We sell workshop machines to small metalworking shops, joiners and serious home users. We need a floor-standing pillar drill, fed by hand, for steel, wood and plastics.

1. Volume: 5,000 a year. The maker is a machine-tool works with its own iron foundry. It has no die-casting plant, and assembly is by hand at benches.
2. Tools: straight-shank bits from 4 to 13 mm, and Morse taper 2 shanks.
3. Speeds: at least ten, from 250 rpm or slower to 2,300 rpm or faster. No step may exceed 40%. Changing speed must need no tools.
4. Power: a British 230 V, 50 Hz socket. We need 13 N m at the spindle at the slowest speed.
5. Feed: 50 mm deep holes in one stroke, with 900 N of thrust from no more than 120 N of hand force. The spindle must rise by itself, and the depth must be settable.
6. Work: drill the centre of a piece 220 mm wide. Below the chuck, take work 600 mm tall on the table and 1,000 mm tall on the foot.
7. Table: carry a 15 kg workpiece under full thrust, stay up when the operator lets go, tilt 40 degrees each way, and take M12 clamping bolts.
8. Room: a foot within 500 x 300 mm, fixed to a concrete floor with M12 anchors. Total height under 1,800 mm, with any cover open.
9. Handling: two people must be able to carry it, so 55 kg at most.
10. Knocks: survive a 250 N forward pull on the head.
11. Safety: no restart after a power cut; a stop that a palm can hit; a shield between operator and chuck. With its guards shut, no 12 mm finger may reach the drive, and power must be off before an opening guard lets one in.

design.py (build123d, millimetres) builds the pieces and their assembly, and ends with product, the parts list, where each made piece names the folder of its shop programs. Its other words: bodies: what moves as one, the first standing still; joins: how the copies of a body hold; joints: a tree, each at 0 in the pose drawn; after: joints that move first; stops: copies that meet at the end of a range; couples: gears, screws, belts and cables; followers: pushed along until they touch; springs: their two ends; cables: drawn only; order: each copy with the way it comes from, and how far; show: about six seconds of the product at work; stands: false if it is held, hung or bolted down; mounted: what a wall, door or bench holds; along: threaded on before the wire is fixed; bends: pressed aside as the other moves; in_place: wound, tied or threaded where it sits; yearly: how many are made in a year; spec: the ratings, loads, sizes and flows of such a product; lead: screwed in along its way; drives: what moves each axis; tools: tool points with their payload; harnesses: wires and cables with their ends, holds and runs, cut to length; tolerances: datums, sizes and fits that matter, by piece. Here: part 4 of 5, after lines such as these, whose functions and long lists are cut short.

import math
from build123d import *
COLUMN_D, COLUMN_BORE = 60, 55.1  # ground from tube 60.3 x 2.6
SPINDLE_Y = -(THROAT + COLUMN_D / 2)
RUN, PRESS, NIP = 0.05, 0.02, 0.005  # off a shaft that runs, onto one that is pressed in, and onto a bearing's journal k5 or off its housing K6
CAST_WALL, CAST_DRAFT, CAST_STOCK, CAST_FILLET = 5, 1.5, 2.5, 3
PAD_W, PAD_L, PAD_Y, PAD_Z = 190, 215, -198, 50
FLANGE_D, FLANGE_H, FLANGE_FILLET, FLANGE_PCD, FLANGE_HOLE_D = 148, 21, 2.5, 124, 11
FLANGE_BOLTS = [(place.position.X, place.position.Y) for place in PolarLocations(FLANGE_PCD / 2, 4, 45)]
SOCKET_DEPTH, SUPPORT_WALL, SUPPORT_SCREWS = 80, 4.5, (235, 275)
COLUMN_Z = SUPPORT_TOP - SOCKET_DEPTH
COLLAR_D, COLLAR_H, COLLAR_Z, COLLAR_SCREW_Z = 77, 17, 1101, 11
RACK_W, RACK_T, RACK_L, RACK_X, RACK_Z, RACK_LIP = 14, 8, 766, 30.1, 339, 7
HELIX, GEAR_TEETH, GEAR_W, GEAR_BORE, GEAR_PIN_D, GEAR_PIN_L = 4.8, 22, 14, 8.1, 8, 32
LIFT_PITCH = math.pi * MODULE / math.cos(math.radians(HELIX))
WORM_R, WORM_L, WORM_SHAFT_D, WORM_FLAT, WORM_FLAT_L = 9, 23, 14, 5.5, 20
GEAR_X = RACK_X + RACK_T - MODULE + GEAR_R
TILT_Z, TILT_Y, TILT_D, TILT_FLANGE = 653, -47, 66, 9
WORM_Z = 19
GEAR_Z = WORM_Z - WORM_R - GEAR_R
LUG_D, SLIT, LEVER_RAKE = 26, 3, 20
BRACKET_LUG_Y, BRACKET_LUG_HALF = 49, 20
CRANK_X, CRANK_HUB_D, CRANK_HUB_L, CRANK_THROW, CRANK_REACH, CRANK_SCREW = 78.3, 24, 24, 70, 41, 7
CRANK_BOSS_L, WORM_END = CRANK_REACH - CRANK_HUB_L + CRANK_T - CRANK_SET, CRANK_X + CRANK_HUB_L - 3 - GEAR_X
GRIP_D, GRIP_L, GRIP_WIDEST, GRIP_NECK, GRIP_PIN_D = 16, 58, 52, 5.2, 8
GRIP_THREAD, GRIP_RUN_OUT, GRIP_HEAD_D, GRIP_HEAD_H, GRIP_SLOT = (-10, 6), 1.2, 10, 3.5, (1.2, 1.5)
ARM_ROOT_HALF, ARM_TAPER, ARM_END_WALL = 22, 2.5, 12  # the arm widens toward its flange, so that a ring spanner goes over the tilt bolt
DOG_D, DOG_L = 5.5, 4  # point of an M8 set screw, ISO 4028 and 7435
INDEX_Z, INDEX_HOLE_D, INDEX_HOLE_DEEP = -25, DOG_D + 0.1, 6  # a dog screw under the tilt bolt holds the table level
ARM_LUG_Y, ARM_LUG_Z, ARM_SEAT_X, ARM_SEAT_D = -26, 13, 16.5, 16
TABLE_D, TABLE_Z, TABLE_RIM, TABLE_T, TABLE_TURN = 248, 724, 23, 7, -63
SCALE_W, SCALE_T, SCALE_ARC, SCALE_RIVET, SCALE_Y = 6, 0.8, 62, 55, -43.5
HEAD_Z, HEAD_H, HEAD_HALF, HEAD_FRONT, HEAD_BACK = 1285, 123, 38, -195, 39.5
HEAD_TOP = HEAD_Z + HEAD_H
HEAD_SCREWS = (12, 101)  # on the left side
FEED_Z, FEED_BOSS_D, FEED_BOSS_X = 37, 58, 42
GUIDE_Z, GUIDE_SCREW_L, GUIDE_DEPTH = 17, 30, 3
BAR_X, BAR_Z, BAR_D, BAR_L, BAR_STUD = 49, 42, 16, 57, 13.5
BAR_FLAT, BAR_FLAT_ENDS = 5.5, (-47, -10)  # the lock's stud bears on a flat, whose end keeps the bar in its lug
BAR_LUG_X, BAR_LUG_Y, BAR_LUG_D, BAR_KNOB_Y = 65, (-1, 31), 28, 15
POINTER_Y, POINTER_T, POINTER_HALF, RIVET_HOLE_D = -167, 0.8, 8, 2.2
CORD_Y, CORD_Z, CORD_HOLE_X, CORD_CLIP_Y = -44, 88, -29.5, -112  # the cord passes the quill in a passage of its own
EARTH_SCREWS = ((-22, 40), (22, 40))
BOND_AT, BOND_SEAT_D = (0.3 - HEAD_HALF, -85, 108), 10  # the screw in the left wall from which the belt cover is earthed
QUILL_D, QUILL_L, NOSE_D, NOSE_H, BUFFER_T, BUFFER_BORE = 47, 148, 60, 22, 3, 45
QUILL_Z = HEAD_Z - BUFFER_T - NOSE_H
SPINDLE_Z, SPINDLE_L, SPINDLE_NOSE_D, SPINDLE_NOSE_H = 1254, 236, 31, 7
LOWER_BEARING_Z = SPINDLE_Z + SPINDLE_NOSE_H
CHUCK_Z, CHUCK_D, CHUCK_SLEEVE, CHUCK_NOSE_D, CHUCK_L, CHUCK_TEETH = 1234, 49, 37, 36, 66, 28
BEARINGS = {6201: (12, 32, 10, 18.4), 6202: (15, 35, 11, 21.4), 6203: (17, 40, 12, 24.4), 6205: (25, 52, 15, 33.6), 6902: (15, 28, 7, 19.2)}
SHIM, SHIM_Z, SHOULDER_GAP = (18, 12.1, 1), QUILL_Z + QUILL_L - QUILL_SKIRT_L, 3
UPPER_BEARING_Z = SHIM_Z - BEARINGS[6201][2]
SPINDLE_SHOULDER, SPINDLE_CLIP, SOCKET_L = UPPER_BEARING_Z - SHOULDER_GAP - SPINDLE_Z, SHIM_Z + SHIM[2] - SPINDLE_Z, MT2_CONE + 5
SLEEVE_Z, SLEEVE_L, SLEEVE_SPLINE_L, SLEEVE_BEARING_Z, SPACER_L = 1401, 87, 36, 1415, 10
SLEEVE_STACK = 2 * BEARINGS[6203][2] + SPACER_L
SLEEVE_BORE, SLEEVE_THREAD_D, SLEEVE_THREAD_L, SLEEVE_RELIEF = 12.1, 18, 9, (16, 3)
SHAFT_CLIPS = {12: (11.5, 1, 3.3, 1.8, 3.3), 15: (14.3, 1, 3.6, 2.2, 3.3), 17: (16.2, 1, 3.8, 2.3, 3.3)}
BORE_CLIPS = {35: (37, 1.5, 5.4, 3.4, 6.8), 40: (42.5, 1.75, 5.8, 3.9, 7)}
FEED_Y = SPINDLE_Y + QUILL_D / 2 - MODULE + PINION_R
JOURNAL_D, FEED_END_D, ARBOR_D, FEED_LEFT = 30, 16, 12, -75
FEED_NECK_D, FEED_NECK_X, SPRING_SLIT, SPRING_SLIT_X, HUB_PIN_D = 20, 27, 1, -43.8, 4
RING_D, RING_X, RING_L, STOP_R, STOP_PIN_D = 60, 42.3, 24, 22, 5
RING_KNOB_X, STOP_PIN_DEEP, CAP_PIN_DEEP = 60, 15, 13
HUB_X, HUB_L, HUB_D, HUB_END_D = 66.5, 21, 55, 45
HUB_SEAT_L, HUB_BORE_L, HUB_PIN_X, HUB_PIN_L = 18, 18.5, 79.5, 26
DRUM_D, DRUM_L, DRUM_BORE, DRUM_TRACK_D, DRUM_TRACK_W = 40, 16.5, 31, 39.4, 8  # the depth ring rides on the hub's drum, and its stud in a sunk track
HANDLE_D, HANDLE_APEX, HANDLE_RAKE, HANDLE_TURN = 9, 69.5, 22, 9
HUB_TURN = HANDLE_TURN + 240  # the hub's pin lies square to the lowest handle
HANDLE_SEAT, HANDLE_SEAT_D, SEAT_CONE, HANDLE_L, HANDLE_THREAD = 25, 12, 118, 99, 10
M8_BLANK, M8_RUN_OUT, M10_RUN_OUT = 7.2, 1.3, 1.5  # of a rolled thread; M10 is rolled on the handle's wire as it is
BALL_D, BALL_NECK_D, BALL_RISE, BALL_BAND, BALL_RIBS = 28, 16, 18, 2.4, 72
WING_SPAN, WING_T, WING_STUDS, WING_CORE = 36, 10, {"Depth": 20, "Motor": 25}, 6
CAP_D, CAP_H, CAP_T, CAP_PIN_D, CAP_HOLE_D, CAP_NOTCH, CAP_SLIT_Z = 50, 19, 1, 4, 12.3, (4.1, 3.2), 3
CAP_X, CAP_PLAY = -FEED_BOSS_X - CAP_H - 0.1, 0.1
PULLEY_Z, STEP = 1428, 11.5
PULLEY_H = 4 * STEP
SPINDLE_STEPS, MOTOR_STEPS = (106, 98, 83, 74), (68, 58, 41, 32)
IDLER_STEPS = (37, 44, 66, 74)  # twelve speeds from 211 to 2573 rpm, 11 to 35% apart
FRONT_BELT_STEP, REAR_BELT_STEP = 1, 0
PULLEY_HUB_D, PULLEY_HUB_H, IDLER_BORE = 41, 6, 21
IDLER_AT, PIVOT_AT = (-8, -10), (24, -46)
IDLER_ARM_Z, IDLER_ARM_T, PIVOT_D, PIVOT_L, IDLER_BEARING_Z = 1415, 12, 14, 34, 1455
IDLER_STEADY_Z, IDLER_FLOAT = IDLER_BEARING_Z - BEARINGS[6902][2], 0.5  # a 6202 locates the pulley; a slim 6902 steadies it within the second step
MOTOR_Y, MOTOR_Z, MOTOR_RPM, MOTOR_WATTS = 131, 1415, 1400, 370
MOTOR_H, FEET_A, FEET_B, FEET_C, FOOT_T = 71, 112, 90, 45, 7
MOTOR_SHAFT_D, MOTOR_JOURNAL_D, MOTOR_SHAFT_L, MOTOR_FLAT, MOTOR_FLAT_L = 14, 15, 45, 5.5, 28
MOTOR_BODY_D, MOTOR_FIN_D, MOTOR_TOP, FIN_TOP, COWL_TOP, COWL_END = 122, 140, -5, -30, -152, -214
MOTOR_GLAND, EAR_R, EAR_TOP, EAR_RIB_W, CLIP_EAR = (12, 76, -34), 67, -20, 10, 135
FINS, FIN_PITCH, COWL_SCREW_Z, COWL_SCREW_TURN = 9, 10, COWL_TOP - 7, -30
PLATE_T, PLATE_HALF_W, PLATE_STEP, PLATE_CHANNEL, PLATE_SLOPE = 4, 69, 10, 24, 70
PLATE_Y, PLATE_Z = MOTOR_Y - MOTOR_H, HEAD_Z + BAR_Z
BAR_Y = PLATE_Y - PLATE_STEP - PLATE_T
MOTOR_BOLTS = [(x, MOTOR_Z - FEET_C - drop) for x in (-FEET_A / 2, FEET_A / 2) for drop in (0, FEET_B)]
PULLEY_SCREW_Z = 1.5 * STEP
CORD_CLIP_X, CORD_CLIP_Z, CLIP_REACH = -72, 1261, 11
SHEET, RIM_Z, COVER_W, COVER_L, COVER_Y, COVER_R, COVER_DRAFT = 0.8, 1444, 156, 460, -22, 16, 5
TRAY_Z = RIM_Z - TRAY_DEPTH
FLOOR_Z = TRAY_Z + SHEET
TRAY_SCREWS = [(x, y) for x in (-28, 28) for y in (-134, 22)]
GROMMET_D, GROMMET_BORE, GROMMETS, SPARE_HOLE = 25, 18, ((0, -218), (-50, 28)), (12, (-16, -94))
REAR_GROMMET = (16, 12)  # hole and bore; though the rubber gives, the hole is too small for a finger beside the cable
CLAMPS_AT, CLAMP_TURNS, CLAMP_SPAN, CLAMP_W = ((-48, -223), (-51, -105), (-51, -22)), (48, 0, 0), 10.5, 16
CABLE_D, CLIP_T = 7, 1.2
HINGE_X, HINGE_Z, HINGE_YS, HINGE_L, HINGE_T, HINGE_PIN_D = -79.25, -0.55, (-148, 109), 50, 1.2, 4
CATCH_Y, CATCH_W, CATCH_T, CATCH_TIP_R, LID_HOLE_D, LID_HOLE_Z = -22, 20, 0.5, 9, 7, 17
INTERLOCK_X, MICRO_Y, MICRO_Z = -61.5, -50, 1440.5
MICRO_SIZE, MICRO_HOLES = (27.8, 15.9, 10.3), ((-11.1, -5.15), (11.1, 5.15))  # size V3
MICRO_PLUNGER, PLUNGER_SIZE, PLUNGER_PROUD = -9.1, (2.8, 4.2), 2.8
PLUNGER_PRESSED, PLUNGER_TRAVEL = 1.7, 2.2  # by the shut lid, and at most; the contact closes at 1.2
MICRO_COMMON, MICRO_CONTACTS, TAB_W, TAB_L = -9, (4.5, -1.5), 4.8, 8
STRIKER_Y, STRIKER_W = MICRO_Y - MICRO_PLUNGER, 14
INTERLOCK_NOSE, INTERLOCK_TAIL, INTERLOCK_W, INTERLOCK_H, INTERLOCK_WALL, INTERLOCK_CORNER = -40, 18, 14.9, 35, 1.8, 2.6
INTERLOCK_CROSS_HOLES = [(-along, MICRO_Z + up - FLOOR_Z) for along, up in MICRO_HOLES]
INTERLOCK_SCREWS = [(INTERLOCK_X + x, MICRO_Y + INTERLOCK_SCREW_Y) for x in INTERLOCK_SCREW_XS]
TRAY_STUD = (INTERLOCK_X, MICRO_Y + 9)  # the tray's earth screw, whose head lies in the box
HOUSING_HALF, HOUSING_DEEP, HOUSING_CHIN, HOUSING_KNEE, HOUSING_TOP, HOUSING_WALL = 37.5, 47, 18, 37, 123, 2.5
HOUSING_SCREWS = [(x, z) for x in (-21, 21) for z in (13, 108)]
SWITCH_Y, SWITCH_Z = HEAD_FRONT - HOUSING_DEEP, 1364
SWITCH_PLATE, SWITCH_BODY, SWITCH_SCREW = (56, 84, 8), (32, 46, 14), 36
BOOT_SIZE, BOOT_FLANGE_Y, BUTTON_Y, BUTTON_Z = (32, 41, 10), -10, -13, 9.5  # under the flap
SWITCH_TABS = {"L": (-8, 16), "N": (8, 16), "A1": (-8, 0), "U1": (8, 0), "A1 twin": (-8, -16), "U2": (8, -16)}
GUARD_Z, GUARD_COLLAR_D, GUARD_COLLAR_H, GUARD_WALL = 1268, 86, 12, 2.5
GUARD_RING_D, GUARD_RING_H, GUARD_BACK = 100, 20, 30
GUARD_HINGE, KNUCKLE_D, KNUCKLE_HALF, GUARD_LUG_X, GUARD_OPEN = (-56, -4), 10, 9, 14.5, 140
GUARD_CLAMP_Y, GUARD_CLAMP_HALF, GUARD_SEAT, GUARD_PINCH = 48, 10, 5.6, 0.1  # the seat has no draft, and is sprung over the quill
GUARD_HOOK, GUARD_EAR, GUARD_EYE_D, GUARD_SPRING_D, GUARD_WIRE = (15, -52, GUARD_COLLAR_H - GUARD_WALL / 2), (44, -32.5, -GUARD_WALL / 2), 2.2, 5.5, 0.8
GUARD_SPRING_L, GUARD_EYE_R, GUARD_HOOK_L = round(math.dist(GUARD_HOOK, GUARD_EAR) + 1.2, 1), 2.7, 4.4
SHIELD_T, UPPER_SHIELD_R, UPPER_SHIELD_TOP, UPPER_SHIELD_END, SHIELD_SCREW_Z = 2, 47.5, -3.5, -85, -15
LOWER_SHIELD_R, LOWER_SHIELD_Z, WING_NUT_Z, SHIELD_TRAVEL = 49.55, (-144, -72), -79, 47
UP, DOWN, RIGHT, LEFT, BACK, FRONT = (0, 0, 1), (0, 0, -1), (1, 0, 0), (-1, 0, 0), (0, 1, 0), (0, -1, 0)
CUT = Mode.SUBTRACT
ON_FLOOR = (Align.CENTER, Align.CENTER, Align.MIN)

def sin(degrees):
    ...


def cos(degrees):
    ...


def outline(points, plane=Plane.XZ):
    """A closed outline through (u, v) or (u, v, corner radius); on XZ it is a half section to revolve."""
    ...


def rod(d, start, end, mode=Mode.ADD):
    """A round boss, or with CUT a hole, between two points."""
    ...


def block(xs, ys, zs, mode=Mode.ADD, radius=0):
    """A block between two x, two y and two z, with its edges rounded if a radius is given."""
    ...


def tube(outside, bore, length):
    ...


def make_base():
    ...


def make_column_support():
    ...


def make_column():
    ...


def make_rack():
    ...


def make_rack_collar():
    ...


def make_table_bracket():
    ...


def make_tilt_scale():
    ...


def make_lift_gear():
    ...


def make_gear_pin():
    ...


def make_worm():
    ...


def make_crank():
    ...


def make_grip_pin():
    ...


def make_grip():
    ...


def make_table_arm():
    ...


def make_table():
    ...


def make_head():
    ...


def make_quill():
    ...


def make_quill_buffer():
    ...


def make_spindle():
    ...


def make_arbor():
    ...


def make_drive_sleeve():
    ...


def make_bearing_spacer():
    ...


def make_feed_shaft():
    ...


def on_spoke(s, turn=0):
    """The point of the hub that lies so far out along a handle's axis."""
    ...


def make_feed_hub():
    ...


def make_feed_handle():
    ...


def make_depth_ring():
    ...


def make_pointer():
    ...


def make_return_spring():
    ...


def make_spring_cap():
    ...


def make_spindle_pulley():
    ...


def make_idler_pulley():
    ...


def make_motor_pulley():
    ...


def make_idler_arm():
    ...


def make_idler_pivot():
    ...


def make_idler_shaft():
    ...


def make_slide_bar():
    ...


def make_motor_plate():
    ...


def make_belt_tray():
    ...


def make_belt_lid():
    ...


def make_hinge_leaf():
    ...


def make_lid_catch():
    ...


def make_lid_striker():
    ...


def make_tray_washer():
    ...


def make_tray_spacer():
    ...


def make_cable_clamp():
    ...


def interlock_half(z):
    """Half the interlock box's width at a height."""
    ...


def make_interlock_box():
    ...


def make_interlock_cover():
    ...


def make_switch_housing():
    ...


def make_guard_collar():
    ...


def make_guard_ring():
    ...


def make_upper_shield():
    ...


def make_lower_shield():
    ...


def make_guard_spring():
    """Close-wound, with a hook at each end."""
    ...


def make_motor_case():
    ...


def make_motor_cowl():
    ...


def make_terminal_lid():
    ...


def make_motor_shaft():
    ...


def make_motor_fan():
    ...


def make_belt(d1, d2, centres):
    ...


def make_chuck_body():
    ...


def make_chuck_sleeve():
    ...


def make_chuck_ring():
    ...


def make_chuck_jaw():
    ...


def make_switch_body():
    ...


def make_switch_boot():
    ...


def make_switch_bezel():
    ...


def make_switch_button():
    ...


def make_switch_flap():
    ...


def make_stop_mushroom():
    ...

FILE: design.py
def make_microswitch_body():
    length, height, t = MICRO_SIZE
    with BuildPart() as body:
        Box(length, height, t)
        fillet(body.edges().filter_by(Axis.Z), 1)
        for hole in MICRO_HOLES:
            rod(3.1, (*hole, -t), (*hole, t), CUT)
        with Locations((MICRO_PLUNGER, height / 2)):
            Box(PLUNGER_SIZE[0] + 0.1, 12, PLUNGER_SIZE[1] + 0.1, mode=CUT)
        with Locations((-3, height / 2), (3, height / 2)):  # slots that would take a lever
            Box(1, 2, 5, mode=CUT)
        block((MICRO_COMMON - 0.25, MICRO_COMMON + 0.25), (0, -height / 2 - TAB_L), (-TAB_W / 2, TAB_W / 2))
        for y in MICRO_CONTACTS:  # normally closed, normally open
            block((length / 2 - 1, length / 2 + TAB_L), (y - 0.25, y + 0.25), (-TAB_W / 2, TAB_W / 2))
        rod(1.6, *[(MICRO_COMMON + x, 3 - height / 2 - TAB_L, 0) for x in (-1, 1)], CUT)
        rod(1.6, *[(length / 2 + TAB_L - 3, y, 0) for y in (-height, height)], CUT)
    return body.part


def make_microswitch_plunger():
    with BuildPart() as plunger:
        with Locations((MICRO_PLUNGER, MICRO_SIZE[1] / 2 + PLUNGER_PROUD - PLUNGER_PRESSED)):
            Box(PLUNGER_SIZE[0], 6.6, PLUNGER_SIZE[1], align=(Align.CENTER, Align.MAX, Align.CENTER))
        fillet(plunger.edges().filter_by(Axis.Z).group_by(Axis.Y)[-1], 1.2)
    return plunger.part


def make_clamp_lever(d, stud, hub, length):
    seat, top = 0.35 * hub, 1.55 * hub
    with BuildPart() as lever:
        with Locations(Location((0, 0, 0.8 * top), (0, -LEVER_RAKE, 0))):
            block((0, 0.42 * length), (-0.38 * hub, 0.38 * hub), (-0.3 * hub, 0.26 * hub), radius=0.2 * hub)
            block((0, length), (-0.29 * hub, 0.29 * hub), (-0.23 * hub, 0.23 * hub), radius=0.2 * hub)
        revolve(outline([(0, -stud), (d / 2 - 0.8, -stud), (d / 2, 0.8 - stud), (d / 2, 0), (0.8 * d, 0), (0.8 * d, seat), (hub / 2, seat, 0.5), (0.44 * hub, top, 2), (0, top)]))
    return lever.part


def make_ball_knob():
    r = BALL_D / 2
    with BuildPart() as knob:
        with Locations((0, 0, BALL_RISE)):
            Sphere(r)
        ribs = [Vector(r + (0.05, 0.3)[k % 2], 0).rotate(Axis.Z, 180 * k / BALL_RIBS) for k in range(2 * BALL_RIBS)]
        extrude(outline([(p.X, p.Y) for p in ribs], Plane.XY.offset(BALL_RISE)), BALL_BAND / 2, both=True)  # the ribbed band at which it is parted
        Cylinder(BALL_NECK_D / 2, BALL_RISE, align=ON_FLOOR)
        Cylinder(4, HANDLE_THREAD + 3, align=ON_FLOOR, mode=CUT)
    return knob.part


def make_wing_knob():
    with BuildPart() as knob:
        with BuildSketch() as wings:
            SlotOverall(WING_SPAN, 9)
            Circle(9)
            fillet(wings.vertices().filter_by_position(Axis.X, -8.5, 8.5), 5)
        extrude(amount=WING_T)
        fillet(knob.edges().group_by(Axis.Z)[-1], 1)
        Cylinder(4, WING_CORE, align=ON_FLOOR, mode=CUT)
    return knob.part


def make_wing_stud(length):
    with BuildPart() as stud:
        revolve(outline([(0, WING_CORE), (4, WING_CORE), (4, 0.8 - length), (3.2, -length), (0, -length)]))
    return stud.part


def make_grommet(d=GROMMET_D, bore_d=GROMMET_BORE):
    r, bore = d / 2, bore_d / 2
    with BuildPart() as grommet:
        revolve(outline([(bore, 2, 1.2), (r + 3, 2, 0.8), (r + 3, 0), (r, 0), (r, -SHEET),
                         (r + 1.5, -SHEET), (r + 1.5, -SHEET - 0.6), (r - 0.5, -SHEET - 2), (bore, -SHEET - 2, 1.2)]))  # tapered lip
    return grommet.part


def make_cable_clip():
    eye = CABLE_D / 2 + CLIP_T
    with BuildPart() as clip:
        rod(2 * eye, (0, -5, eye), (0, 5, eye))
        extrude(outline([(0, -5), (CLIP_REACH + 5, -5, 4), (CLIP_REACH + 5, 5, 4), (0, 5)], Plane.XY), 2 * CLIP_T)
        rod(CABLE_D, (0, -5, eye), (0, 5, eye), CUT)
        rod(4.4, (CLIP_REACH, 0, 0), (CLIP_REACH, 0, 2 * CLIP_T), CUT)
    return clip.part


def make_cord_gland():
    with BuildPart() as gland:
        revolve(outline([(0, -8), (6, -8), (6, 5.5), (8.4, 5.5), (8.4, 16), (6, 22), (0, 22)]))
        add(hexagon(15, 3.5))
        Cylinder(CABLE_D / 2, 50, mode=CUT)
    return gland.part


def make_mains_plug():
    with BuildPart() as plug:  # BS 1363, lying on its back
        extrude(outline([(-25, -20, 6), (25, -20, 6), (25, 8, 10), (10, 28, 8), (-10, 28, 8), (-25, 8, 10)], Plane.XY), 21)
        fillet(plug.edges().group_by(Axis.Z)[0], 3)
        with Locations((-11.1, -6, 21), (11.1, -6, 21)):
            Box(6.35, 4, 17.7, align=ON_FLOOR)
        with Locations((0, 16.2, 21)):
            Box(4, 8, 22.7, align=ON_FLOOR)
    return plug.part


# ---- Standard parts

ACROSS_FLATS = {2.5: 5, 3: 5.5, 4: 7, 5: 8, 6: 10, 8: 13, 10: 16, 12: 18, 18: 24}
BOLT_HEADS = {4: 2.8, 8: 5.3, 10: 6.4, 12: 7.5}
PAN_HEADS = {2.5: (5, 2.1), 3: (5.6, 2.4), 3.5: (6.6, 2.9), 4: (8, 3.1), 5: (9.5, 3.7), 6: (12, 4.6)}
LOCK_NUTS = {3: (2.4, 4), 4: (3.2, 5), 5: (4.7, 6.2)}
SPRING_WASHERS = {4: (7.6, 0.9, 1.5), 6: (11.8, 1.6, 2.7), 8: (14.8, 2, 3.3), 12: (21.1, 2.5, 4)}
M6_WASHER, M8_WASHER, LUG_T = (12, 6.4, 1.6), (16, 8.4, 1.6), 0.8


def hexagon(flats, height):
    r, edge = flats / 2, 0.06 * flats
    with BuildPart() as part:
        with BuildSketch():
            RegularPolygon(r, 6, major_radius=False)
        extrude(amount=height)
        revolve(outline([(0, 0), (0.98 * r, 0), (1.16 * r, edge), (1.16 * r, height - edge), (0.98 * r, height), (0, height)]), mode=Mode.INTERSECT)
    return part.part


def shank(d, length, point):
    return outline([(0, 0), (d / 2, 0), (d / 2, point - length), (d / 2 - min(point, 0.4 * d), -length), (0, -length)])


def make_hex_bolt(d, length):
    with BuildPart() as bolt:
        add(hexagon(ACROSS_FLATS[d], BOLT_HEADS[d]))
        revolve(shank(d, length, 0.6))
    return bolt.part


def make_nut(d, height):
    with BuildPart() as nut:
        add(hexagon(ACROSS_FLATS[d], height))
        Cylinder(d / 2, height, align=ON_FLOOR, mode=CUT)
    return nut.part


def make_lock_nut(d):
    flats, (low, high) = ACROSS_FLATS[d], LOCK_NUTS[d]
    with BuildPart() as nut:
        add(make_nut(d, low))
        revolve(outline([(d / 2, low), (0.47 * flats, low), (0.4 * flats, high), (d / 2, high)]))
    return nut.part


def make_pan_screw(d, length, tapping=False):
    head, high = PAN_HEADS[d]
    with BuildPart() as screw:
        revolve(outline([(0, 0), (head / 2, 0), (head / 2, high, 0.55 * high), (0, high)]))
        revolve(shank(d, length, 0.8 * d if tapping else 0.12 * d))
        with Locations((0, 0, high)), PolarLocations(0, 2, 0, 180):  # cross recess
            Box(0.5 * head, 0.12 * head, high, mode=CUT)
    return screw.part


def make_set_screw(d, length):
    with BuildPart() as screw:
        revolve(shank(d, length, 0.6))
        with BuildSketch():
            RegularPolygon(d / 4, 6, major_radius=False)
        extrude(amount=-0.39 * length, mode=CUT)
    return screw.part


def dog_shank(length):
    return outline([(0, 0), (3.4, 0), (4, -0.6), (4, DOG_L - length), (DOG_D / 2, DOG_L - length), (DOG_D / 2, -length), (0, -length)])


def make_guide_screw():
    with BuildPart() as screw:
        revolve(dog_shank(GUIDE_SCREW_L))
        Box(8, 1.2, 5, mode=CUT)
    return screw.part


def make_index_screw():
    with BuildPart() as screw:
        revolve(dog_shank(ARM_END_WALL + DOG_L))
        with BuildSketch():
            RegularPolygon(2, 6, major_radius=False)
        extrude(amount=-5, mode=CUT)
    return screw.part


def make_spring_washer(d):
    outside, t, width = SPRING_WASHERS[d]
    with BuildPart() as washer:
        add(tube(outside, outside - 2 * width, t))
        with Locations(Location((outside / 2, 0, t / 2), (30, 0, 0))):
            Box(outside / 2, 0.12 * width + 0.1, 4 * t, mode=CUT)
    return washer.part


def make_wing_nut():
    with BuildPart() as nut:
        for side in (-1, 1):
            extrude(outline([(side * 2, 1), (side * 10, 5, 2), (side * 10, 10.5, 2.5), (side * 4.5, 10.5, 2.5), (side * 2, 4)]), 0.95, both=True)
        Cone(4, 3, 4.6, align=ON_FLOOR)
        Cylinder(2, 30, mode=CUT)
    return nut.part


def make_drive_rivet():
    with BuildPart() as rivet:
        revolve(outline([(0, -5), (1, -5), (1, 0), (1.9, 0), (1.9, 1.3, 1.2), (0, 1.3)]))
    return rivet.part


def make_dowel(d, length):
    with BuildPart() as dowel:
        Cylinder(d / 2, length, align=ON_FLOOR)
        chamfer(dowel.edges().filter_by(GeomType.CIRCLE), d / 10)
    return dowel.part


def make_spring_pin(d, length):
    with BuildPart() as pin:
        revolve(outline([(0.3 * d, 0), (0.4 * d, 0), (d / 2, -0.2 * d), (d / 2, 0.2 * d - length), (0.4 * d, -length), (0.3 * d, -length)]))
        block((-0.3, 0.3), (0, -d), (0, -length), CUT)
    return pin.part


def make_inner_ring(number):
    bore, _, width, shoulder = BEARINGS[number]
    return tube(shoulder, bore, width)


def make_outer_ring(number):
    _, outside, width, shoulder = BEARINGS[number]
    r, seal, lip = outside / 2, outside / 2 - 2.5, shoulder / 2 + 0.05
    with BuildPart() as ring:
        revolve(outline([(lip, 0.3), (seal, 0.3), (seal, 0), (r, 0), (r, width), (seal, width), (seal, width - 0.3), (lip, width - 0.3)]))
    return ring.part


def make_shaft_circlip(size):
    groove, t, lug, back, gap = SHAFT_CLIPS[size]
    r, hole = groove / 2, 1.7
    across = gap / 2 + hole
    with BuildPart() as ring:
        with BuildSketch() as flat:
            with Locations((0, 0.2 * back)):
                Circle(r + 0.8 * back)
            with Locations((-across, -0.6 * r), (across, -0.6 * r)):
                Rectangle(2 * hole, r + lug, align=(Align.CENTER, Align.MAX))
            Circle(r + lug, mode=Mode.INTERSECT)
            Circle(r, mode=CUT)
            Rectangle(gap, r + 2 * lug, align=(Align.CENTER, Align.MAX), mode=CUT)
            fillet(flat.vertices(), 0.15 * back)
            with Locations(*[(side * across, -math.sqrt((r + lug - hole) ** 2 - across ** 2)) for side in (-1, 1)]):
                Circle(hole / 2, mode=CUT)
        extrude(amount=t)
    return ring.part


def make_bore_circlip(size):
    groove, t, lug, back, gap = BORE_CLIPS[size]
    r, hole = groove / 2, 2.5
    reach, across = r - lug + hole, gap / 2 + hole
    turn = math.degrees(math.asin(across / reach))
    with BuildPart() as ring:
        with BuildSketch() as flat:
            Circle(r + back)
            with Locations((0, -0.2 * back)):
                Circle(r - 0.8 * back, mode=CUT)
            with Locations(Rot(0, 0, turn) * Pos(-gap / 4, -r)):
                Rectangle(2 * hole + gap / 2, 2 * lug)
            mirror(about=Plane.YZ)
            Circle(r, mode=Mode.INTERSECT)
            Rectangle(gap, groove, align=(Align.CENTER, Align.MAX), mode=CUT)
            fillet(flat.vertices(), 0.2 * back)
            with Locations(*[(side * across, -reach * cos(turn)) for side in (-1, 1)]):
                Circle(hole / 2, mode=CUT)
        extrude(amount=t)
    return ring.part


# ---- Assembly

def at(x, y, z, axis=UP, toward=None):
    """A place, with the piece's z along axis and its x toward."""
    return Plane((x, y, z), x_dir=toward, z_dir=axis).location


def on_spindle(z):
    return at(0, SPINDLE_Y, z)


def on_feed(x, axis=RIGHT):
    return at(x, FEED_Y, HEAD_Z + FEED_Z, axis, FRONT)


def on_guard(x, y, z):
    return x, SPINDLE_Y + y, GUARD_Z + z


def on_interlock_wall(side, y, z):
    return at(INTERLOCK_X + side * interlock_half(z), MICRO_Y + y, FLOOR_Z + z, (side, 0, 0), BACK)


def spot(place, *point):
    return tuple((place * Pos(*point)).position)


def heading(start, end):
    return end[0] - start[0], end[1] - start[1], 0


SPINDLE_AT, MOTOR_AT = (0, SPINDLE_Y), (0, MOTOR_Y)
FRONT_BELT = SPINDLE_STEPS[FRONT_BELT_STEP], IDLER_STEPS[FRONT_BELT_STEP], math.dist(SPINDLE_AT, IDLER_AT)
REAR_BELT = MOTOR_STEPS[REAR_BELT_STEP], IDLER_STEPS[REAR_BELT_STEP], math.dist(MOTOR_AT, IDLER_AT)
SPRING_ENDS = [(Vector(on_guard(side * GUARD_HOOK[0], *GUARD_HOOK[1:])), Vector(on_guard(side * GUARD_EAR[0], *GUARD_EAR[1:]))) for side in (-1, 1)]
SPOKES = [(sin(HANDLE_RAKE), cos(HANDLE_RAKE) * cos(HANDLE_TURN + a), cos(HANDLE_RAKE) * sin(HANDLE_TURN + a)) for a in (0, 120, 240)]
HUB_PIN_WAY = (0, sin(HUB_TURN), -cos(HUB_TURN))
MICRO_AT = at(INTERLOCK_X, MICRO_Y, MICRO_Z, LEFT, FRONT)
CLAMP_PLACES = [at(x, y, FLOOR_Z) * Rot(0, 0, turn) for (x, y), turn in zip(CLAMPS_AT, CLAMP_TURNS)]
ON_EAR = Rot(0, 0, CLIP_EAR + 180) * Pos(-EAR_R, 0, EAR_TOP)
CLIP_PLACES = (at(CORD_CLIP_X, PLATE_Y - PLATE_T, CORD_CLIP_Z, FRONT, RIGHT), at(*MOTOR_AT, MOTOR_Z) * ON_EAR * Pos(-CLIP_REACH, 0, 0),
               at(CAST_WALL - HEAD_HALF, CORD_CLIP_Y, HEAD_Z + CORD_Z, RIGHT, UP))
EARTH_SEATS = [*[at(x, HEAD_FRONT, HEAD_Z + z, FRONT, UP) for x, z in EARTH_SCREWS], Pos(0, 0, HEAD_Z) * at(*BOND_AT, LEFT, BACK), at(*TRAY_STUD, TRAY_Z, DOWN, FRONT)]
PLUG_PLACE = at(-225, 285, 0) * Rot(0, 0, 37)

if __name__ == "__main__":
    motor, guard, switch, chuck = at(*MOTOR_AT, MOTOR_Z), on_spindle(GUARD_Z), at(0, SWITCH_Y, SWITCH_Z), on_spindle(CHUCK_Z)
    crank_z, grip_x = TILT_Z + WORM_Z, CRANK_X + CRANK_REACH
    spokes = [at(HANDLE_APEX, FEED_Y, HEAD_Z + FEED_Z, way) for way in SPOKES]
    depth_lock = at(RING_KNOB_X, FEED_Y, HEAD_Z + FEED_Z - DRUM_TRACK_D / 2 - WING_STUDS["Depth"], DOWN, BACK)
    motor_locks = [at(side * (BAR_X + BAR_FLAT + WING_STUDS["Motor"]), BAR_KNOB_Y, PLATE_Z, (side, 0, 0), (0, cos(55), -sin(55))) for side in (-1, 1)]
    motor_seats = [at(x, PLATE_Y - PLATE_T, z, FRONT) for x, z in MOTOR_BOLTS]
    scale_rivets = [at(0, SCALE_Y, TILT_Z, (sin(a), 0, cos(a))) * Pos(0, 0, TILT_D / 2 + SCALE_T) for a in (-SCALE_RIVET, SCALE_RIVET)]
    sleeve_seats = [on_spindle(SLEEVE_BEARING_Z + z) for z in (0, BEARINGS[6203][2] + SPACER_L)]

    idler_seat = at(*IDLER_AT, IDLER_BEARING_Z)
    shield_seat = math.sqrt((UPPER_SHIELD_R - SHIELD_T) ** 2 - 3.5 ** 2)
    shield_screws = [at(0, 0, SHIELD_SCREW_Z, way, UP) for way in (LEFT, FRONT, RIGHT)]
    leaf, rivet, m8_nut = make_hinge_leaf(), make_drive_rivet(), make_nut(8, 6.8)
    over_lug = Pos(0, 0, LUG_T + SPRING_WASHERS[4][1])
    guard_spring = Pos(0, 0, -GUARD_SPRING_L / 2) * make_guard_spring()
    assembly = Compound(children=[
        at(0, 0, 0) * make_base(),  # Base-1
        at(0, 0, PAD_Z) * make_column_support(),  # Column support-1
        *[at(x, y, PAD_Z + FLANGE_H) * make_hex_bolt(10, 40) for x, y in FLANGE_BOLTS],  # Flange bolt
        at(0, 0, COLUMN_Z) * make_column(),  # Column-1
        *[at(0, (COLUMN_D - RUN) / 2 + 10, PAD_Z + z, BACK) * make_set_screw(10, 10) for z in SUPPORT_SCREWS],  # Support set screw
        at(RACK_X, 0, RACK_Z) * make_rack(),  # Rack-1
        at(0, 0, COLLAR_Z) * make_rack_collar(),  # Rack collar-1
        at(0, (COLUMN_D - RUN) / 2 + 8, COLLAR_Z + COLLAR_SCREW_Z, BACK) * make_set_screw(6, 8),  # Collar set screw-1

        at(0, 0, TILT_Z) * make_table_bracket(),  # Table bracket-1
        at(GEAR_X, 0, TILT_Z + GEAR_Z, BACK, LEFT) * make_lift_gear(),  # Lift gear-1
        at(GEAR_X, -GEAR_PIN_L / 2, TILT_Z + GEAR_Z, BACK) * make_gear_pin(),  # Gear pin-1
        at(GEAR_X, 0, crank_z, RIGHT, UP) * make_worm(),  # Worm-1
        at(CRANK_X, 0, crank_z) * make_crank(),  # Crank-1
        at(CRANK_X + CRANK_SCREW, WORM_FLAT + 8, crank_z, BACK) * make_set_screw(6, 8),  # Crank set screw-1
        at(grip_x, 0, crank_z - CRANK_THROW, RIGHT) * make_grip_pin(),  # Grip pin-1
        at(grip_x, 0, crank_z - CRANK_THROW, RIGHT) * make_nut(6, GRIP_NECK),  # Grip nut-1
        at(grip_x + GRIP_NECK + 0.2, 0, crank_z - CRANK_THROW, RIGHT) * make_grip(),  # Grip-1
        at(-BRACKET_LUG_HALF, BRACKET_LUG_Y, TILT_Z, LEFT, (0, sin(20), -cos(20))) * make_clamp_lever(10, 40, 20, 83),  # Column clamp lever-1
        at(0, SCALE_Y, TILT_Z, FRONT, UP) * make_tilt_scale(),  # Tilt scale-1
        *[place * rivet for place in scale_rivets],  # Drive rivet
        at(0, TILT_Y, TILT_Z) * make_table_arm(),  # Table arm-1
        at(0, TILT_Y - ARM_END_WALL, TILT_Z, FRONT) * make_spring_washer(12),  # Tilt washer-1
        at(0, TILT_Y - ARM_END_WALL - SPRING_WASHERS[12][1], TILT_Z, FRONT) * make_hex_bolt(12, 30),  # Tilt bolt-1
        at(0, TILT_Y - ARM_END_WALL, TILT_Z + INDEX_Z, FRONT) * make_index_screw(),  # Tilt index screw-1
        on_spindle(TABLE_Z) * Rot(0, 0, TABLE_TURN) * make_table(),  # Table-1
        at(ARM_SEAT_X, SPINDLE_Y + ARM_LUG_Y, TILT_Z + ARM_LUG_Z, RIGHT, (0, sin(14), -cos(14))) * make_clamp_lever(8, 35, 14, 58),  # Table clamp lever-1

        at(0, 0, HEAD_Z) * make_head(),  # Head-1
        *[at((RUN - COLUMN_D) / 2 - 8, 0, HEAD_Z + z, LEFT) * make_set_screw(8, 8) for z in HEAD_SCREWS],  # Head set screw
        on_spindle(QUILL_Z) * make_quill(),  # Quill-1
        on_spindle(QUILL_Z + NOSE_H) * make_quill_buffer(),  # Quill buffer-1
        at(GUIDE_DEPTH - QUILL_D / 2 - RUN - GUIDE_SCREW_L, SPINDLE_Y, HEAD_Z + GUIDE_Z, LEFT) * make_guide_screw(),  # Guide screw-1
        at(-HEAD_HALF, SPINDLE_Y, HEAD_Z + GUIDE_Z, LEFT, UP) * m8_nut,  # Guide nut-1
        on_spindle(SPINDLE_Z) * make_spindle(),  # Spindle-1
        on_spindle(LOWER_BEARING_Z) * make_inner_ring(6205),  # Lower bearing inner-1
        on_spindle(LOWER_BEARING_Z) * make_outer_ring(6205),  # Lower bearing outer-1
        on_spindle(UPPER_BEARING_Z) * make_inner_ring(6201),  # Upper bearing inner-1
        on_spindle(UPPER_BEARING_Z) * make_outer_ring(6201),  # Upper bearing outer-1
        on_spindle(SHIM_Z) * tube(*SHIM),  # Spindle shim-1
        on_spindle(SPINDLE_Z + SPINDLE_CLIP) * make_shaft_circlip(12),  # Spindle circlip-1
        on_spindle(SPINDLE_Z) * make_arbor(),  # Arbor-1
        chuck * make_chuck_body(),  # Chuck-1
        chuck * make_chuck_sleeve(),  # Chuck sleeve-1
        chuck * make_chuck_ring(),  # Chuck ring gear-1
        *[chuck * place * make_chuck_jaw() for place in PolarLocations(0, 3)],  # Chuck jaw
        on_spindle(SLEEVE_Z) * make_drive_sleeve(),  # Drive sleeve-1
        *[place * make_inner_ring(6203) for place in sleeve_seats],  # Sleeve bearing inner
        *[place * make_outer_ring(6203) for place in sleeve_seats],  # Sleeve bearing outer
        on_spindle(SLEEVE_BEARING_Z + BEARINGS[6203][2]) * make_bearing_spacer(),  # Bearing spacer-1
        on_spindle(SLEEVE_BEARING_Z - SHAFT_CLIPS[17][1]) * make_shaft_circlip(17),  # Sleeve circlip-1
        *[on_spindle(SLEEVE_BEARING_Z + z) * make_bore_circlip(40) for z in (-BORE_CLIPS[40][1], SLEEVE_STACK)],  # Head circlip

        on_feed(0) * make_feed_shaft(),  # Feed shaft-1
        on_feed(RING_X) * make_depth_ring(),  # Depth ring-1
        depth_lock * make_wing_knob(),  # Depth lock knob-1
        depth_lock * make_wing_stud(WING_STUDS["Depth"]),  # Depth lock stud-1
        at(FEED_BOSS_X + 5, FEED_Y, HEAD_Z + FEED_Z - STOP_R, RIGHT, BACK) * make_spring_pin(STOP_PIN_D, 20),  # Depth stop pin-1
        at(HEAD_HALF, POINTER_Y, HEAD_Z + FEED_Z, RIGHT, BACK) * make_pointer(),  # Pointer-1
        at(HEAD_HALF + POINTER_T, POINTER_Y, HEAD_Z + FEED_Z, RIGHT) * rivet,  # Drive rivet-3
        on_feed(HUB_X) * Rot(0, 0, 180 + HUB_TURN) * make_feed_hub(),  # Feed hub-1
        at(HUB_PIN_X, FEED_Y, HEAD_Z + FEED_Z, HUB_PIN_WAY) * Pos(0, 0, HUB_PIN_L / 2) * make_spring_pin(HUB_PIN_D, HUB_PIN_L),  # Hub pin-1
        *[spoke * Pos(0, 0, HANDLE_SEAT) * make_feed_handle() for spoke in spokes],  # Feed handle
        *[spoke * Pos(0, 0, HANDLE_SEAT + HANDLE_L) * make_ball_knob() for spoke in spokes],  # Ball knob
        on_feed(SPRING_SLIT_X - 0.1, LEFT) * make_return_spring(),  # Return spring-1
        on_feed(CAP_X) * make_spring_cap(),  # Spring cap-1
        at(-FEED_BOSS_X - 3, FEED_Y, HEAD_Z + FEED_Z - CAP_D / 2, LEFT, BACK) * make_spring_pin(CAP_PIN_D, 16),  # Cap pin-1
        *[on_feed(CAP_X - CAP_PLAY - x, LEFT) * make_nut(12, 6) for x in (0, 6)],  # Feed shaft nut

        *[at(side * BAR_X, BAR_Y, PLATE_Z, BACK, (side, 0, 0)) * make_slide_bar() for side in (-1, 1)],  # Slide bar
        *[at(side * BAR_X, BAR_Y + PLATE_T, PLATE_Z, BACK) * make_spring_washer(8) for side in (-1, 1)],  # Slide bar washer
        *[at(side * BAR_X, BAR_Y + PLATE_T + SPRING_WASHERS[8][1], PLATE_Z, BACK) * m8_nut for side in (-1, 1)],  # Slide bar nut
        *[place * make_wing_knob() for place in motor_locks],  # Motor lock knob
        *[place * make_wing_stud(WING_STUDS["Motor"]) for place in motor_locks],  # Motor lock stud
        at(0, PLATE_Y, PLATE_Z) * make_motor_plate(),  # Motor plate-1
        *[seat * tube(*M8_WASHER) for seat in motor_seats],  # Motor washer
        *[seat * Pos(0, 0, M8_WASHER[2]) * make_spring_washer(8) for seat in motor_seats],  # Motor lock washer
        *[seat * Pos(0, 0, M8_WASHER[2] + SPRING_WASHERS[8][1]) * make_hex_bolt(8, 25) for seat in motor_seats],  # Motor bolt
        *[at(x, PLATE_Y + FOOT_T, z, BACK) * m8_nut for x, z in MOTOR_BOLTS],  # Motor nut
        motor * make_motor_case(),  # Motor case-1
        motor * make_motor_cowl(),  # Motor cowl-1
        *[motor * place * at(MOTOR_FIN_D / 2, 0, COWL_SCREW_Z, RIGHT) * make_pan_screw(4, 8) for place in PolarLocations(0, 3, COWL_SCREW_TURN)],  # Motor cowl screw
        motor * make_terminal_lid(),  # Motor terminal lid-1
        motor * make_motor_shaft(),  # Motor shaft-1
        motor * make_motor_fan(),  # Motor fan-1
        at(*MOTOR_AT, PULLEY_Z) * make_motor_pulley(),  # Motor pulley-1
        at(MOTOR_FLAT + 12, MOTOR_Y, PULLEY_Z + PULLEY_SCREW_Z, RIGHT) * make_set_screw(6, 12),  # Pulley set screw-1
        at(*PIVOT_AT, IDLER_ARM_Z, UP, heading(PIVOT_AT, IDLER_AT)) * make_idler_arm(),  # Idler arm-1
        at(*PIVOT_AT, HEAD_TOP) * make_idler_pivot(),  # Idler pivot-1
        at(*IDLER_AT, IDLER_ARM_Z) * make_idler_shaft(),  # Idler shaft-1
        at(*IDLER_AT, IDLER_STEADY_Z) * make_inner_ring(6902),  # Idler steady bearing inner-1
        at(*IDLER_AT, IDLER_STEADY_Z) * make_outer_ring(6902),  # Idler steady bearing outer-1
        idler_seat * make_inner_ring(6202),  # Idler bearing inner-1
        idler_seat * make_outer_ring(6202),  # Idler bearing outer-1
        idler_seat * Pos(0, 0, BEARINGS[6202][2]) * make_shaft_circlip(15),  # Idler shaft circlip-1
        idler_seat * Pos(0, 0, BEARINGS[6202][2]) * make_bore_circlip(35),  # Idler bore circlip-1
        at(*IDLER_AT, PULLEY_Z) * make_idler_pulley(),  # Idler pulley-1
        on_spindle(PULLEY_Z) * make_spindle_pulley(),  # Spindle pulley-1
        on_spindle(PULLEY_Z + PULLEY_H + PULLEY_HUB_H) * make_nut(SLEEVE_THREAD_D, 6),  # Pulley nut-1
        at(*SPINDLE_AT, PULLEY_Z + (FRONT_BELT_STEP + 0.5) * STEP, UP, heading(SPINDLE_AT, IDLER_AT)) * make_belt(*FRONT_BELT),  # Front belt-1
        at(*MOTOR_AT, PULLEY_Z + (REAR_BELT_STEP + 0.5) * STEP, UP, heading(MOTOR_AT, IDLER_AT)) * make_belt(*REAR_BELT),  # Rear belt-1

        *[at(x, y, TRAY_Z, DOWN) * make_tray_spacer() for x, y in TRAY_SCREWS],  # Tray spacer
        *[at(x, y, TRAY_Z, DOWN) * make_tray_washer() for x, y in TRAY_SCREWS],  # Tray washer
        at(0, COVER_Y, RIM_Z) * make_belt_tray(),  # Belt tray-1
        *[at(x, y, FLOOR_Z) * tube(*M6_WASHER) for x, y in TRAY_SCREWS],  # Tray screw washer
        *[at(x, y, FLOOR_Z + M6_WASHER[2]) * make_spring_washer(6) for x, y in TRAY_SCREWS],  # Tray lock washer
        *[at(x, y, FLOOR_Z + M6_WASHER[2] + SPRING_WASHERS[6][1]) * make_pan_screw(6, 20) for x, y in TRAY_SCREWS],  # Tray screw
        at(0, COVER_Y, RIM_Z) * make_belt_lid(),  # Belt lid-1
        *[at(HINGE_X, y, RIM_Z + HINGE_Z, way, RIGHT) * leaf for way in (UP, DOWN) for y in HINGE_YS],  # Hinge leaf
        *[at(HINGE_X, y - HINGE_L / 2, RIM_Z + HINGE_Z, BACK) * make_dowel(HINGE_PIN_D, HINGE_L) for y in HINGE_YS],  # Hinge pin
        at(0, CATCH_Y, RIM_Z) * make_lid_catch(),  # Lid catch-1
        at(0, STRIKER_Y, RIM_Z) * make_lid_striker(),  # Lid striker-1
        at(INTERLOCK_X, MICRO_Y, FLOOR_Z) * make_interlock_box(),  # Interlock box-1
        at(INTERLOCK_X, MICRO_Y, FLOOR_Z) * make_interlock_cover(),  # Interlock cover-1
        MICRO_AT * make_microswitch_body(),  # Microswitch body-1
        MICRO_AT * make_microswitch_plunger(),  # Microswitch plunger-1
        *[on_interlock_wall(1, *hole) * make_pan_screw(3, 20) for hole in INTERLOCK_CROSS_HOLES],  # Microswitch screw
        *[on_interlock_wall(-1, *hole) * Pos(0, 0, ear) * make_lock_nut(3) for hole, ear in zip(INTERLOCK_CROSS_HOLES, (0, INTERLOCK_WALL))],  # Microswitch nut
        *[at(x, y, FLOOR_Z + INTERLOCK_WALL) * make_pan_screw(3.5, 6.5, True) for x, y in INTERLOCK_SCREWS],  # Interlock screw
        *[place * make_cable_clip() for place in CLIP_PLACES],  # Cable clip
        *[place * Pos(CLIP_REACH, 0, 2 * CLIP_T) * make_pan_screw(4, 8) for place in CLIP_PLACES[:2]],  # Motor clip screw
        CLIP_PLACES[2] * at(CLIP_REACH, 0, -CAST_WALL, DOWN) * make_pan_screw(4, 14),  # Head clip screw-1
        CLIP_PLACES[2] * at(CLIP_REACH, 0, 2 * CLIP_T, UP, BACK) * make_lock_nut(4),  # Head clip nut-1
        at(*GROMMETS[0], FLOOR_Z) * make_grommet(),  # Grommet-1
        at(*GROMMETS[1], FLOOR_Z) * make_grommet(*REAR_GROMMET),  # Rear grommet-1
        *[place * make_cable_clamp() for place in CLAMP_PLACES],  # Cable clamp
        *[at(x, y, FLOOR_Z + SHEET) * make_pan_screw(4, 8) for x, y in CLAMPS_AT],  # Cable clamp screw
        *[at(x, y, TRAY_Z, DOWN) * make_nut(4, 3.2) for x, y in CLAMPS_AT],  # Cable clamp nut

        at(0, HEAD_FRONT, HEAD_Z) * make_switch_housing(),  # Switch housing-1
        *[at(x, HEAD_FRONT - HOUSING_WALL, HEAD_Z + z, FRONT) * make_pan_screw(4, 10) for x, z in HOUSING_SCREWS],  # Housing screw
        *[seat * Pos(0, 0, LUG_T) * make_spring_washer(4) for seat in EARTH_SEATS],  # Earth lock washer
        *[seat * over_lug * make_pan_screw(4, 8) for seat in EARTH_SEATS[:3]],  # Earth screw
        at(*TRAY_STUD, FLOOR_Z) * make_pan_screw(4, 8),  # Tray earth screw-1
        EARTH_SEATS[3] * over_lug * make_nut(4, 3.2),  # Tray earth nut-1
        switch * make_switch_body(),  # Switch body-1
        switch * make_switch_boot(),  # Switch boot-1
        switch * make_switch_bezel(),  # Switch bezel-1
        switch * Pos(0, BUTTON_Y, BUTTON_Z) * make_switch_button(),  # Start button-1
        switch * Pos(0, BUTTON_Y, -BUTTON_Z) * make_switch_button(),  # Stop button-1
        switch * make_switch_flap(),  # Switch flap-1
        switch * make_stop_mushroom(),  # Stop mushroom-1
        *[at(0, SWITCH_Y - 3, SWITCH_Z + z, FRONT) * make_pan_screw(3.5, 13, True) for z in (-SWITCH_SCREW, SWITCH_SCREW)],  # Switch screw
        at(-HEAD_HALF, CORD_Y, HEAD_Z + CORD_Z, LEFT) * make_cord_gland(),  # Cord gland-1
        PLUG_PLACE * make_mains_plug(),  # Mains plug-1

        guard * make_guard_collar(),  # Guard collar-1
        guard * at(GUARD_CLAMP_HALF, GUARD_CLAMP_Y, GUARD_COLLAR_H / 2, RIGHT) * make_pan_screw(5, 30),  # Guard clamp screw-1
        guard * at(-GUARD_CLAMP_HALF, GUARD_CLAMP_Y, GUARD_COLLAR_H / 2, LEFT) * make_lock_nut(5),  # Guard clamp nut-1
        guard * make_guard_ring(),  # Guard ring-1
        guard * at(-GUARD_LUG_X, *GUARD_HINGE, LEFT) * make_pan_screw(4, 35),  # Guard hinge screw-1
        guard * at(GUARD_LUG_X, *GUARD_HINGE, RIGHT) * make_lock_nut(4),  # Guard hinge nut-1
        *[at(*(hook + ear) / 2, ear - hook, (ear - hook).cross(Vector(UP)).cross(ear - hook)) * guard_spring for hook, ear in SPRING_ENDS],  # Guard spring
        guard * make_upper_shield(),  # Upper shield-1
        *[guard * place * Pos(0, 0, GUARD_RING_D / 2 - 0.12) * make_pan_screw(2.5, 8) for place in shield_screws],  # Shield screw
        *[guard * place * Pos(0, 0, UPPER_SHIELD_R - SHIELD_T - 2.05) * make_nut(2.5, 2) for place in shield_screws],  # Shield nut
        guard * make_lower_shield(),  # Lower shield-1
        *[guard * at(side * shield_seat, 0, WING_NUT_Z, (-side, 0, 0), UP) * make_hex_bolt(4, 12) for side in (-1, 1)],  # Shield bolt
        *[guard * at(side * LOWER_SHIELD_R, 0, WING_NUT_Z, (side, 0, 0), BACK) * make_wing_nut() for side in (-1, 1)],  # Wing nut
    ])


def copies(name, count):
    return [f"{name}-{k + 1}" for k in range(count)]


def made(name, material, finish, *threads, **more):
    return {name: {"folder": name.lower().replace(" ", "_"), "material": material, "finish": finish, **({"threads": threads} if threads else {}), **more}}


def unit(name, material, finish, grams, *threads, **more):
    return {"bought": name, "material": material, "finish": finish, "grams": grams, **({"threads": threads} if threads else {}), **more}


def thread(male, d, pitch, start, end, **more):
    """A thread between two points, or two heights on the piece's axis."""
    start, end = [p if isinstance(p, tuple) else (0, 0, p) for p in (start, end)]
    return {"male": male, "d": d, "pitch": pitch, "from": start, "to": end, **more}


def fit(place, d, size, position=None, ra=1.6):
    """A bore or journal, by a point on its axis."""
    return {"at": place if isinstance(place, tuple) else (0, 0, place), "d": d, "size": size, "ra": ra, **({"position": position} if position else {})}


def inspected(datums, *features):
    return {"general": "ISO 2768-mK", "datums": datums, "features": features}


def put(names, way=UP, travel=30, **more):
    return {"put": [names] if isinstance(names, str) else names, "from": way, "travel": travel, **more}


def bearing(name, k=1):
    return [f"{name} bearing inner-{k}", f"{name} bearing outer-{k}"]


def joint(name, kind, on, moves, place, axis, span=None, **more):
    return {"name": name, "type": kind, "on": on, "moves": moves, "at": place, "axis": axis, **({"range": span} if span else {}), **more}


RED, BLACK, GREY = "#c8372d paint", "black paint", "grey paint"
RED_PLASTIC, YELLOW_PLASTIC = "#cf3a2a plastic", "#f0c83c plastic"
IRON, TURNING_STEEL, HEADING_STEEL, C45, DC01 = "cast iron", "free-cutting steel 11SMnPb30", "cold-heading steel C10C", "steel C45", "steel DC01"
BOLT_STEEL, S355 = "bolt steel 23MnB4", "structural steel S355"
MOTOR = f"single-phase capacitor motor IEC 71 B3, 230 V 50 Hz {MOTOR_WATTS} W, {MOTOR_RPM} rpm, with lead; to order, shaft 14 x 45 with flat and feet drilled for M8"
SWITCH = "no-volt-release switch 230 V 16 A, two poles, coil between its terminal A1 and output U2, twin tab on A1, with emergency stop flap"
MICROSWITCH = "microswitch V3 with pin plunger, 10 A 250 V"
WING_KNOBS = {lock: f"wing knob {WING_SPAN} with stud M8 x {length}" for lock, length in WING_STUDS.items()}
CHUCK = "keyed drill chuck 3 to 16 mm, B16"
CHUCK_PARTS = ["Chuck-1", "Chuck sleeve-1", "Chuck ring gear-1", *copies("Chuck jaw", 3)]
STATOR_PARTS, ROTOR_PARTS = ["Motor case-1", "Motor cowl-1", *copies("Motor cowl screw", 3), "Motor terminal lid-1"], ["Motor shaft-1", "Motor fan-1"]
HUB_THREADS = [thread(False, 10, 1.5, on_spoke(HANDLE_SEAT, turn), on_spoke(HANDLE_SEAT - HANDLE_THREAD - 1, turn)) for turn in (0, 120, 240)]
FEED_AT = (0, FEED_Y, HEAD_Z + FEED_Z)
CRANK_PER_MM, INDEX_FREE = 360 / LIFT_PITCH, 4 * 360

AMPS = 2.6
ON_TRAY = FLOOR_Z + CABLE_D / 2
OUTER_ARCHES, INNER_ARCHES = [[{"by": copy, "at": spot(place, side * CLAMP_SPAN, 0, CABLE_D / 2), "along": tuple(place.y_axis.direction)}
                               for copy, place in zip(copies("Cable clamp", 3), CLAMP_PLACES)] for side in (-1, 1)]
CLIP_HOLDS = [{"by": copy, "at": spot(place, 0, 0, CABLE_D / 2 + CLIP_T), "along": tuple(place.y_axis.direction)} for copy, place in zip(copies("Cable clip", 3), CLIP_PLACES)]
SPADES = {net: {"on": "Switch body-1", "by": "spade 4.8", "at": (x, SWITCH_Y + SWITCH_BODY[2] + 1, SWITCH_Z + z), "out": BACK} for net, (x, z) in SWITCH_TABS.items()}
EARTH_RINGS = [{"on": copy, "by": "ring M4", "at": tuple(seat.position), "out": tuple(seat.x_axis.direction), "row": tuple(seat.z_axis.direction)}
               for copy, seat in zip([*copies("Earth screw", 3), "Tray earth screw-1"], EARTH_SEATS)]
MAINS_CORES = [("L", "brown", AMPS), ("N", "blue", AMPS), ("PE", "green-yellow", 0)]

MOTOR_CORES = [("A1", "brown", AMPS), ("U2", "blue", AMPS), ("PE", "green-yellow", 0)]
LID_CORES = [("U1", "brown", AMPS), ("A1", "black", AMPS)]


def flex(start, end, cores):
    return {"kind": f"{len(cores)}x0.75 cable", "d": CABLE_D, "from": start, "to": end, "cores": [[net, net, net, colour, amps] for net, colour, amps in cores]}


def tails(jacket, cores, ends):
    """The insulated cores, from where the sheath ends to their terminals."""
    return [[net, f"{jacket}.{net}", f"{end}.1", f"0.75 mm2 {colour}", amps] for (net, colour, amps), end in zip(cores, ends)]


product = {
    "name": "Floor-standing 12-speed pillar drill",
    "yearly": 5000,
    "pieces": {
        **made("Base", IRON, RED),
        **made("Column support", IRON, RED),
        **made("Column", S355, "bright steel"),
        **made("Rack", C45, "bright steel"),
        **made("Rack collar", TURNING_STEEL, "chrome"),
        **made("Table bracket", IRON, RED),
        **made("Lift gear", C45, "bright steel"),
        **made("Gear pin", C45, "blackened steel"),
        **made("Worm", C45, "bright steel"),
        **made("Crank", IRON, BLACK, thread(False, 6, 1, (CRANK_REACH, 0, -CRANK_THROW), (CRANK_REACH - CRANK_BOSS_L, 0, -CRANK_THROW))),
        **made("Grip pin", BOLT_STEEL, "zinc steel", thread(True, 6, 1, *GRIP_THREAD)),
        **made("Grip", "PP", "black plastic"),
        **made("Tilt scale", "aluminium 5052-H32", "aluminium"),
        **made("Table arm", IRON, RED),
        **made("Table", IRON, "steel"),
        **made("Head", IRON, RED, thread(False, 8, 1.25, (-HEAD_HALF, SPINDLE_Y, GUIDE_Z), (-QUILL_D / 2, SPINDLE_Y, GUIDE_Z))),
        **made("Quill", C45, "bright steel"),
        **made("Quill buffer", "rubber NBR", "black rubber"),
        **made("Spindle", C45, "bright steel"),
        **made("Arbor", C45, "bright steel"),
        **made("Drive sleeve", C45, "bright steel", thread(True, SLEEVE_THREAD_D, 1.5, SLEEVE_L - SLEEVE_THREAD_L, SLEEVE_L, left=True)),
        **made("Bearing spacer", TURNING_STEEL, "bright steel"),
        **made("Feed shaft", C45, "bright steel", thread(True, 12, 1.5, FEED_LEFT, CAP_X)),
        **made("Feed hub", TURNING_STEEL, "chrome", *HUB_THREADS),
        **made("Feed handle", BOLT_STEEL, "chrome", thread(True, 10, 1.5, -M10_RUN_OUT, -HANDLE_THREAD), thread(True, 8, 1.25, HANDLE_L + M8_RUN_OUT, HANDLE_L + HANDLE_THREAD)),
        **made("Depth ring", "aluminium 6061-T6", "polished aluminium"),
        **made("Pointer", DC01, "zinc steel"),
        **made("Return spring", "spring steel", "blackened steel", flexible=True),
        **made("Spring cap", DC01, "chrome"),
        **made("Slide bar", HEADING_STEEL, "blackened steel", thread(True, 8, 1.25, M8_RUN_OUT, BAR_STUD)),
        **made("Motor plate", S355, RED),
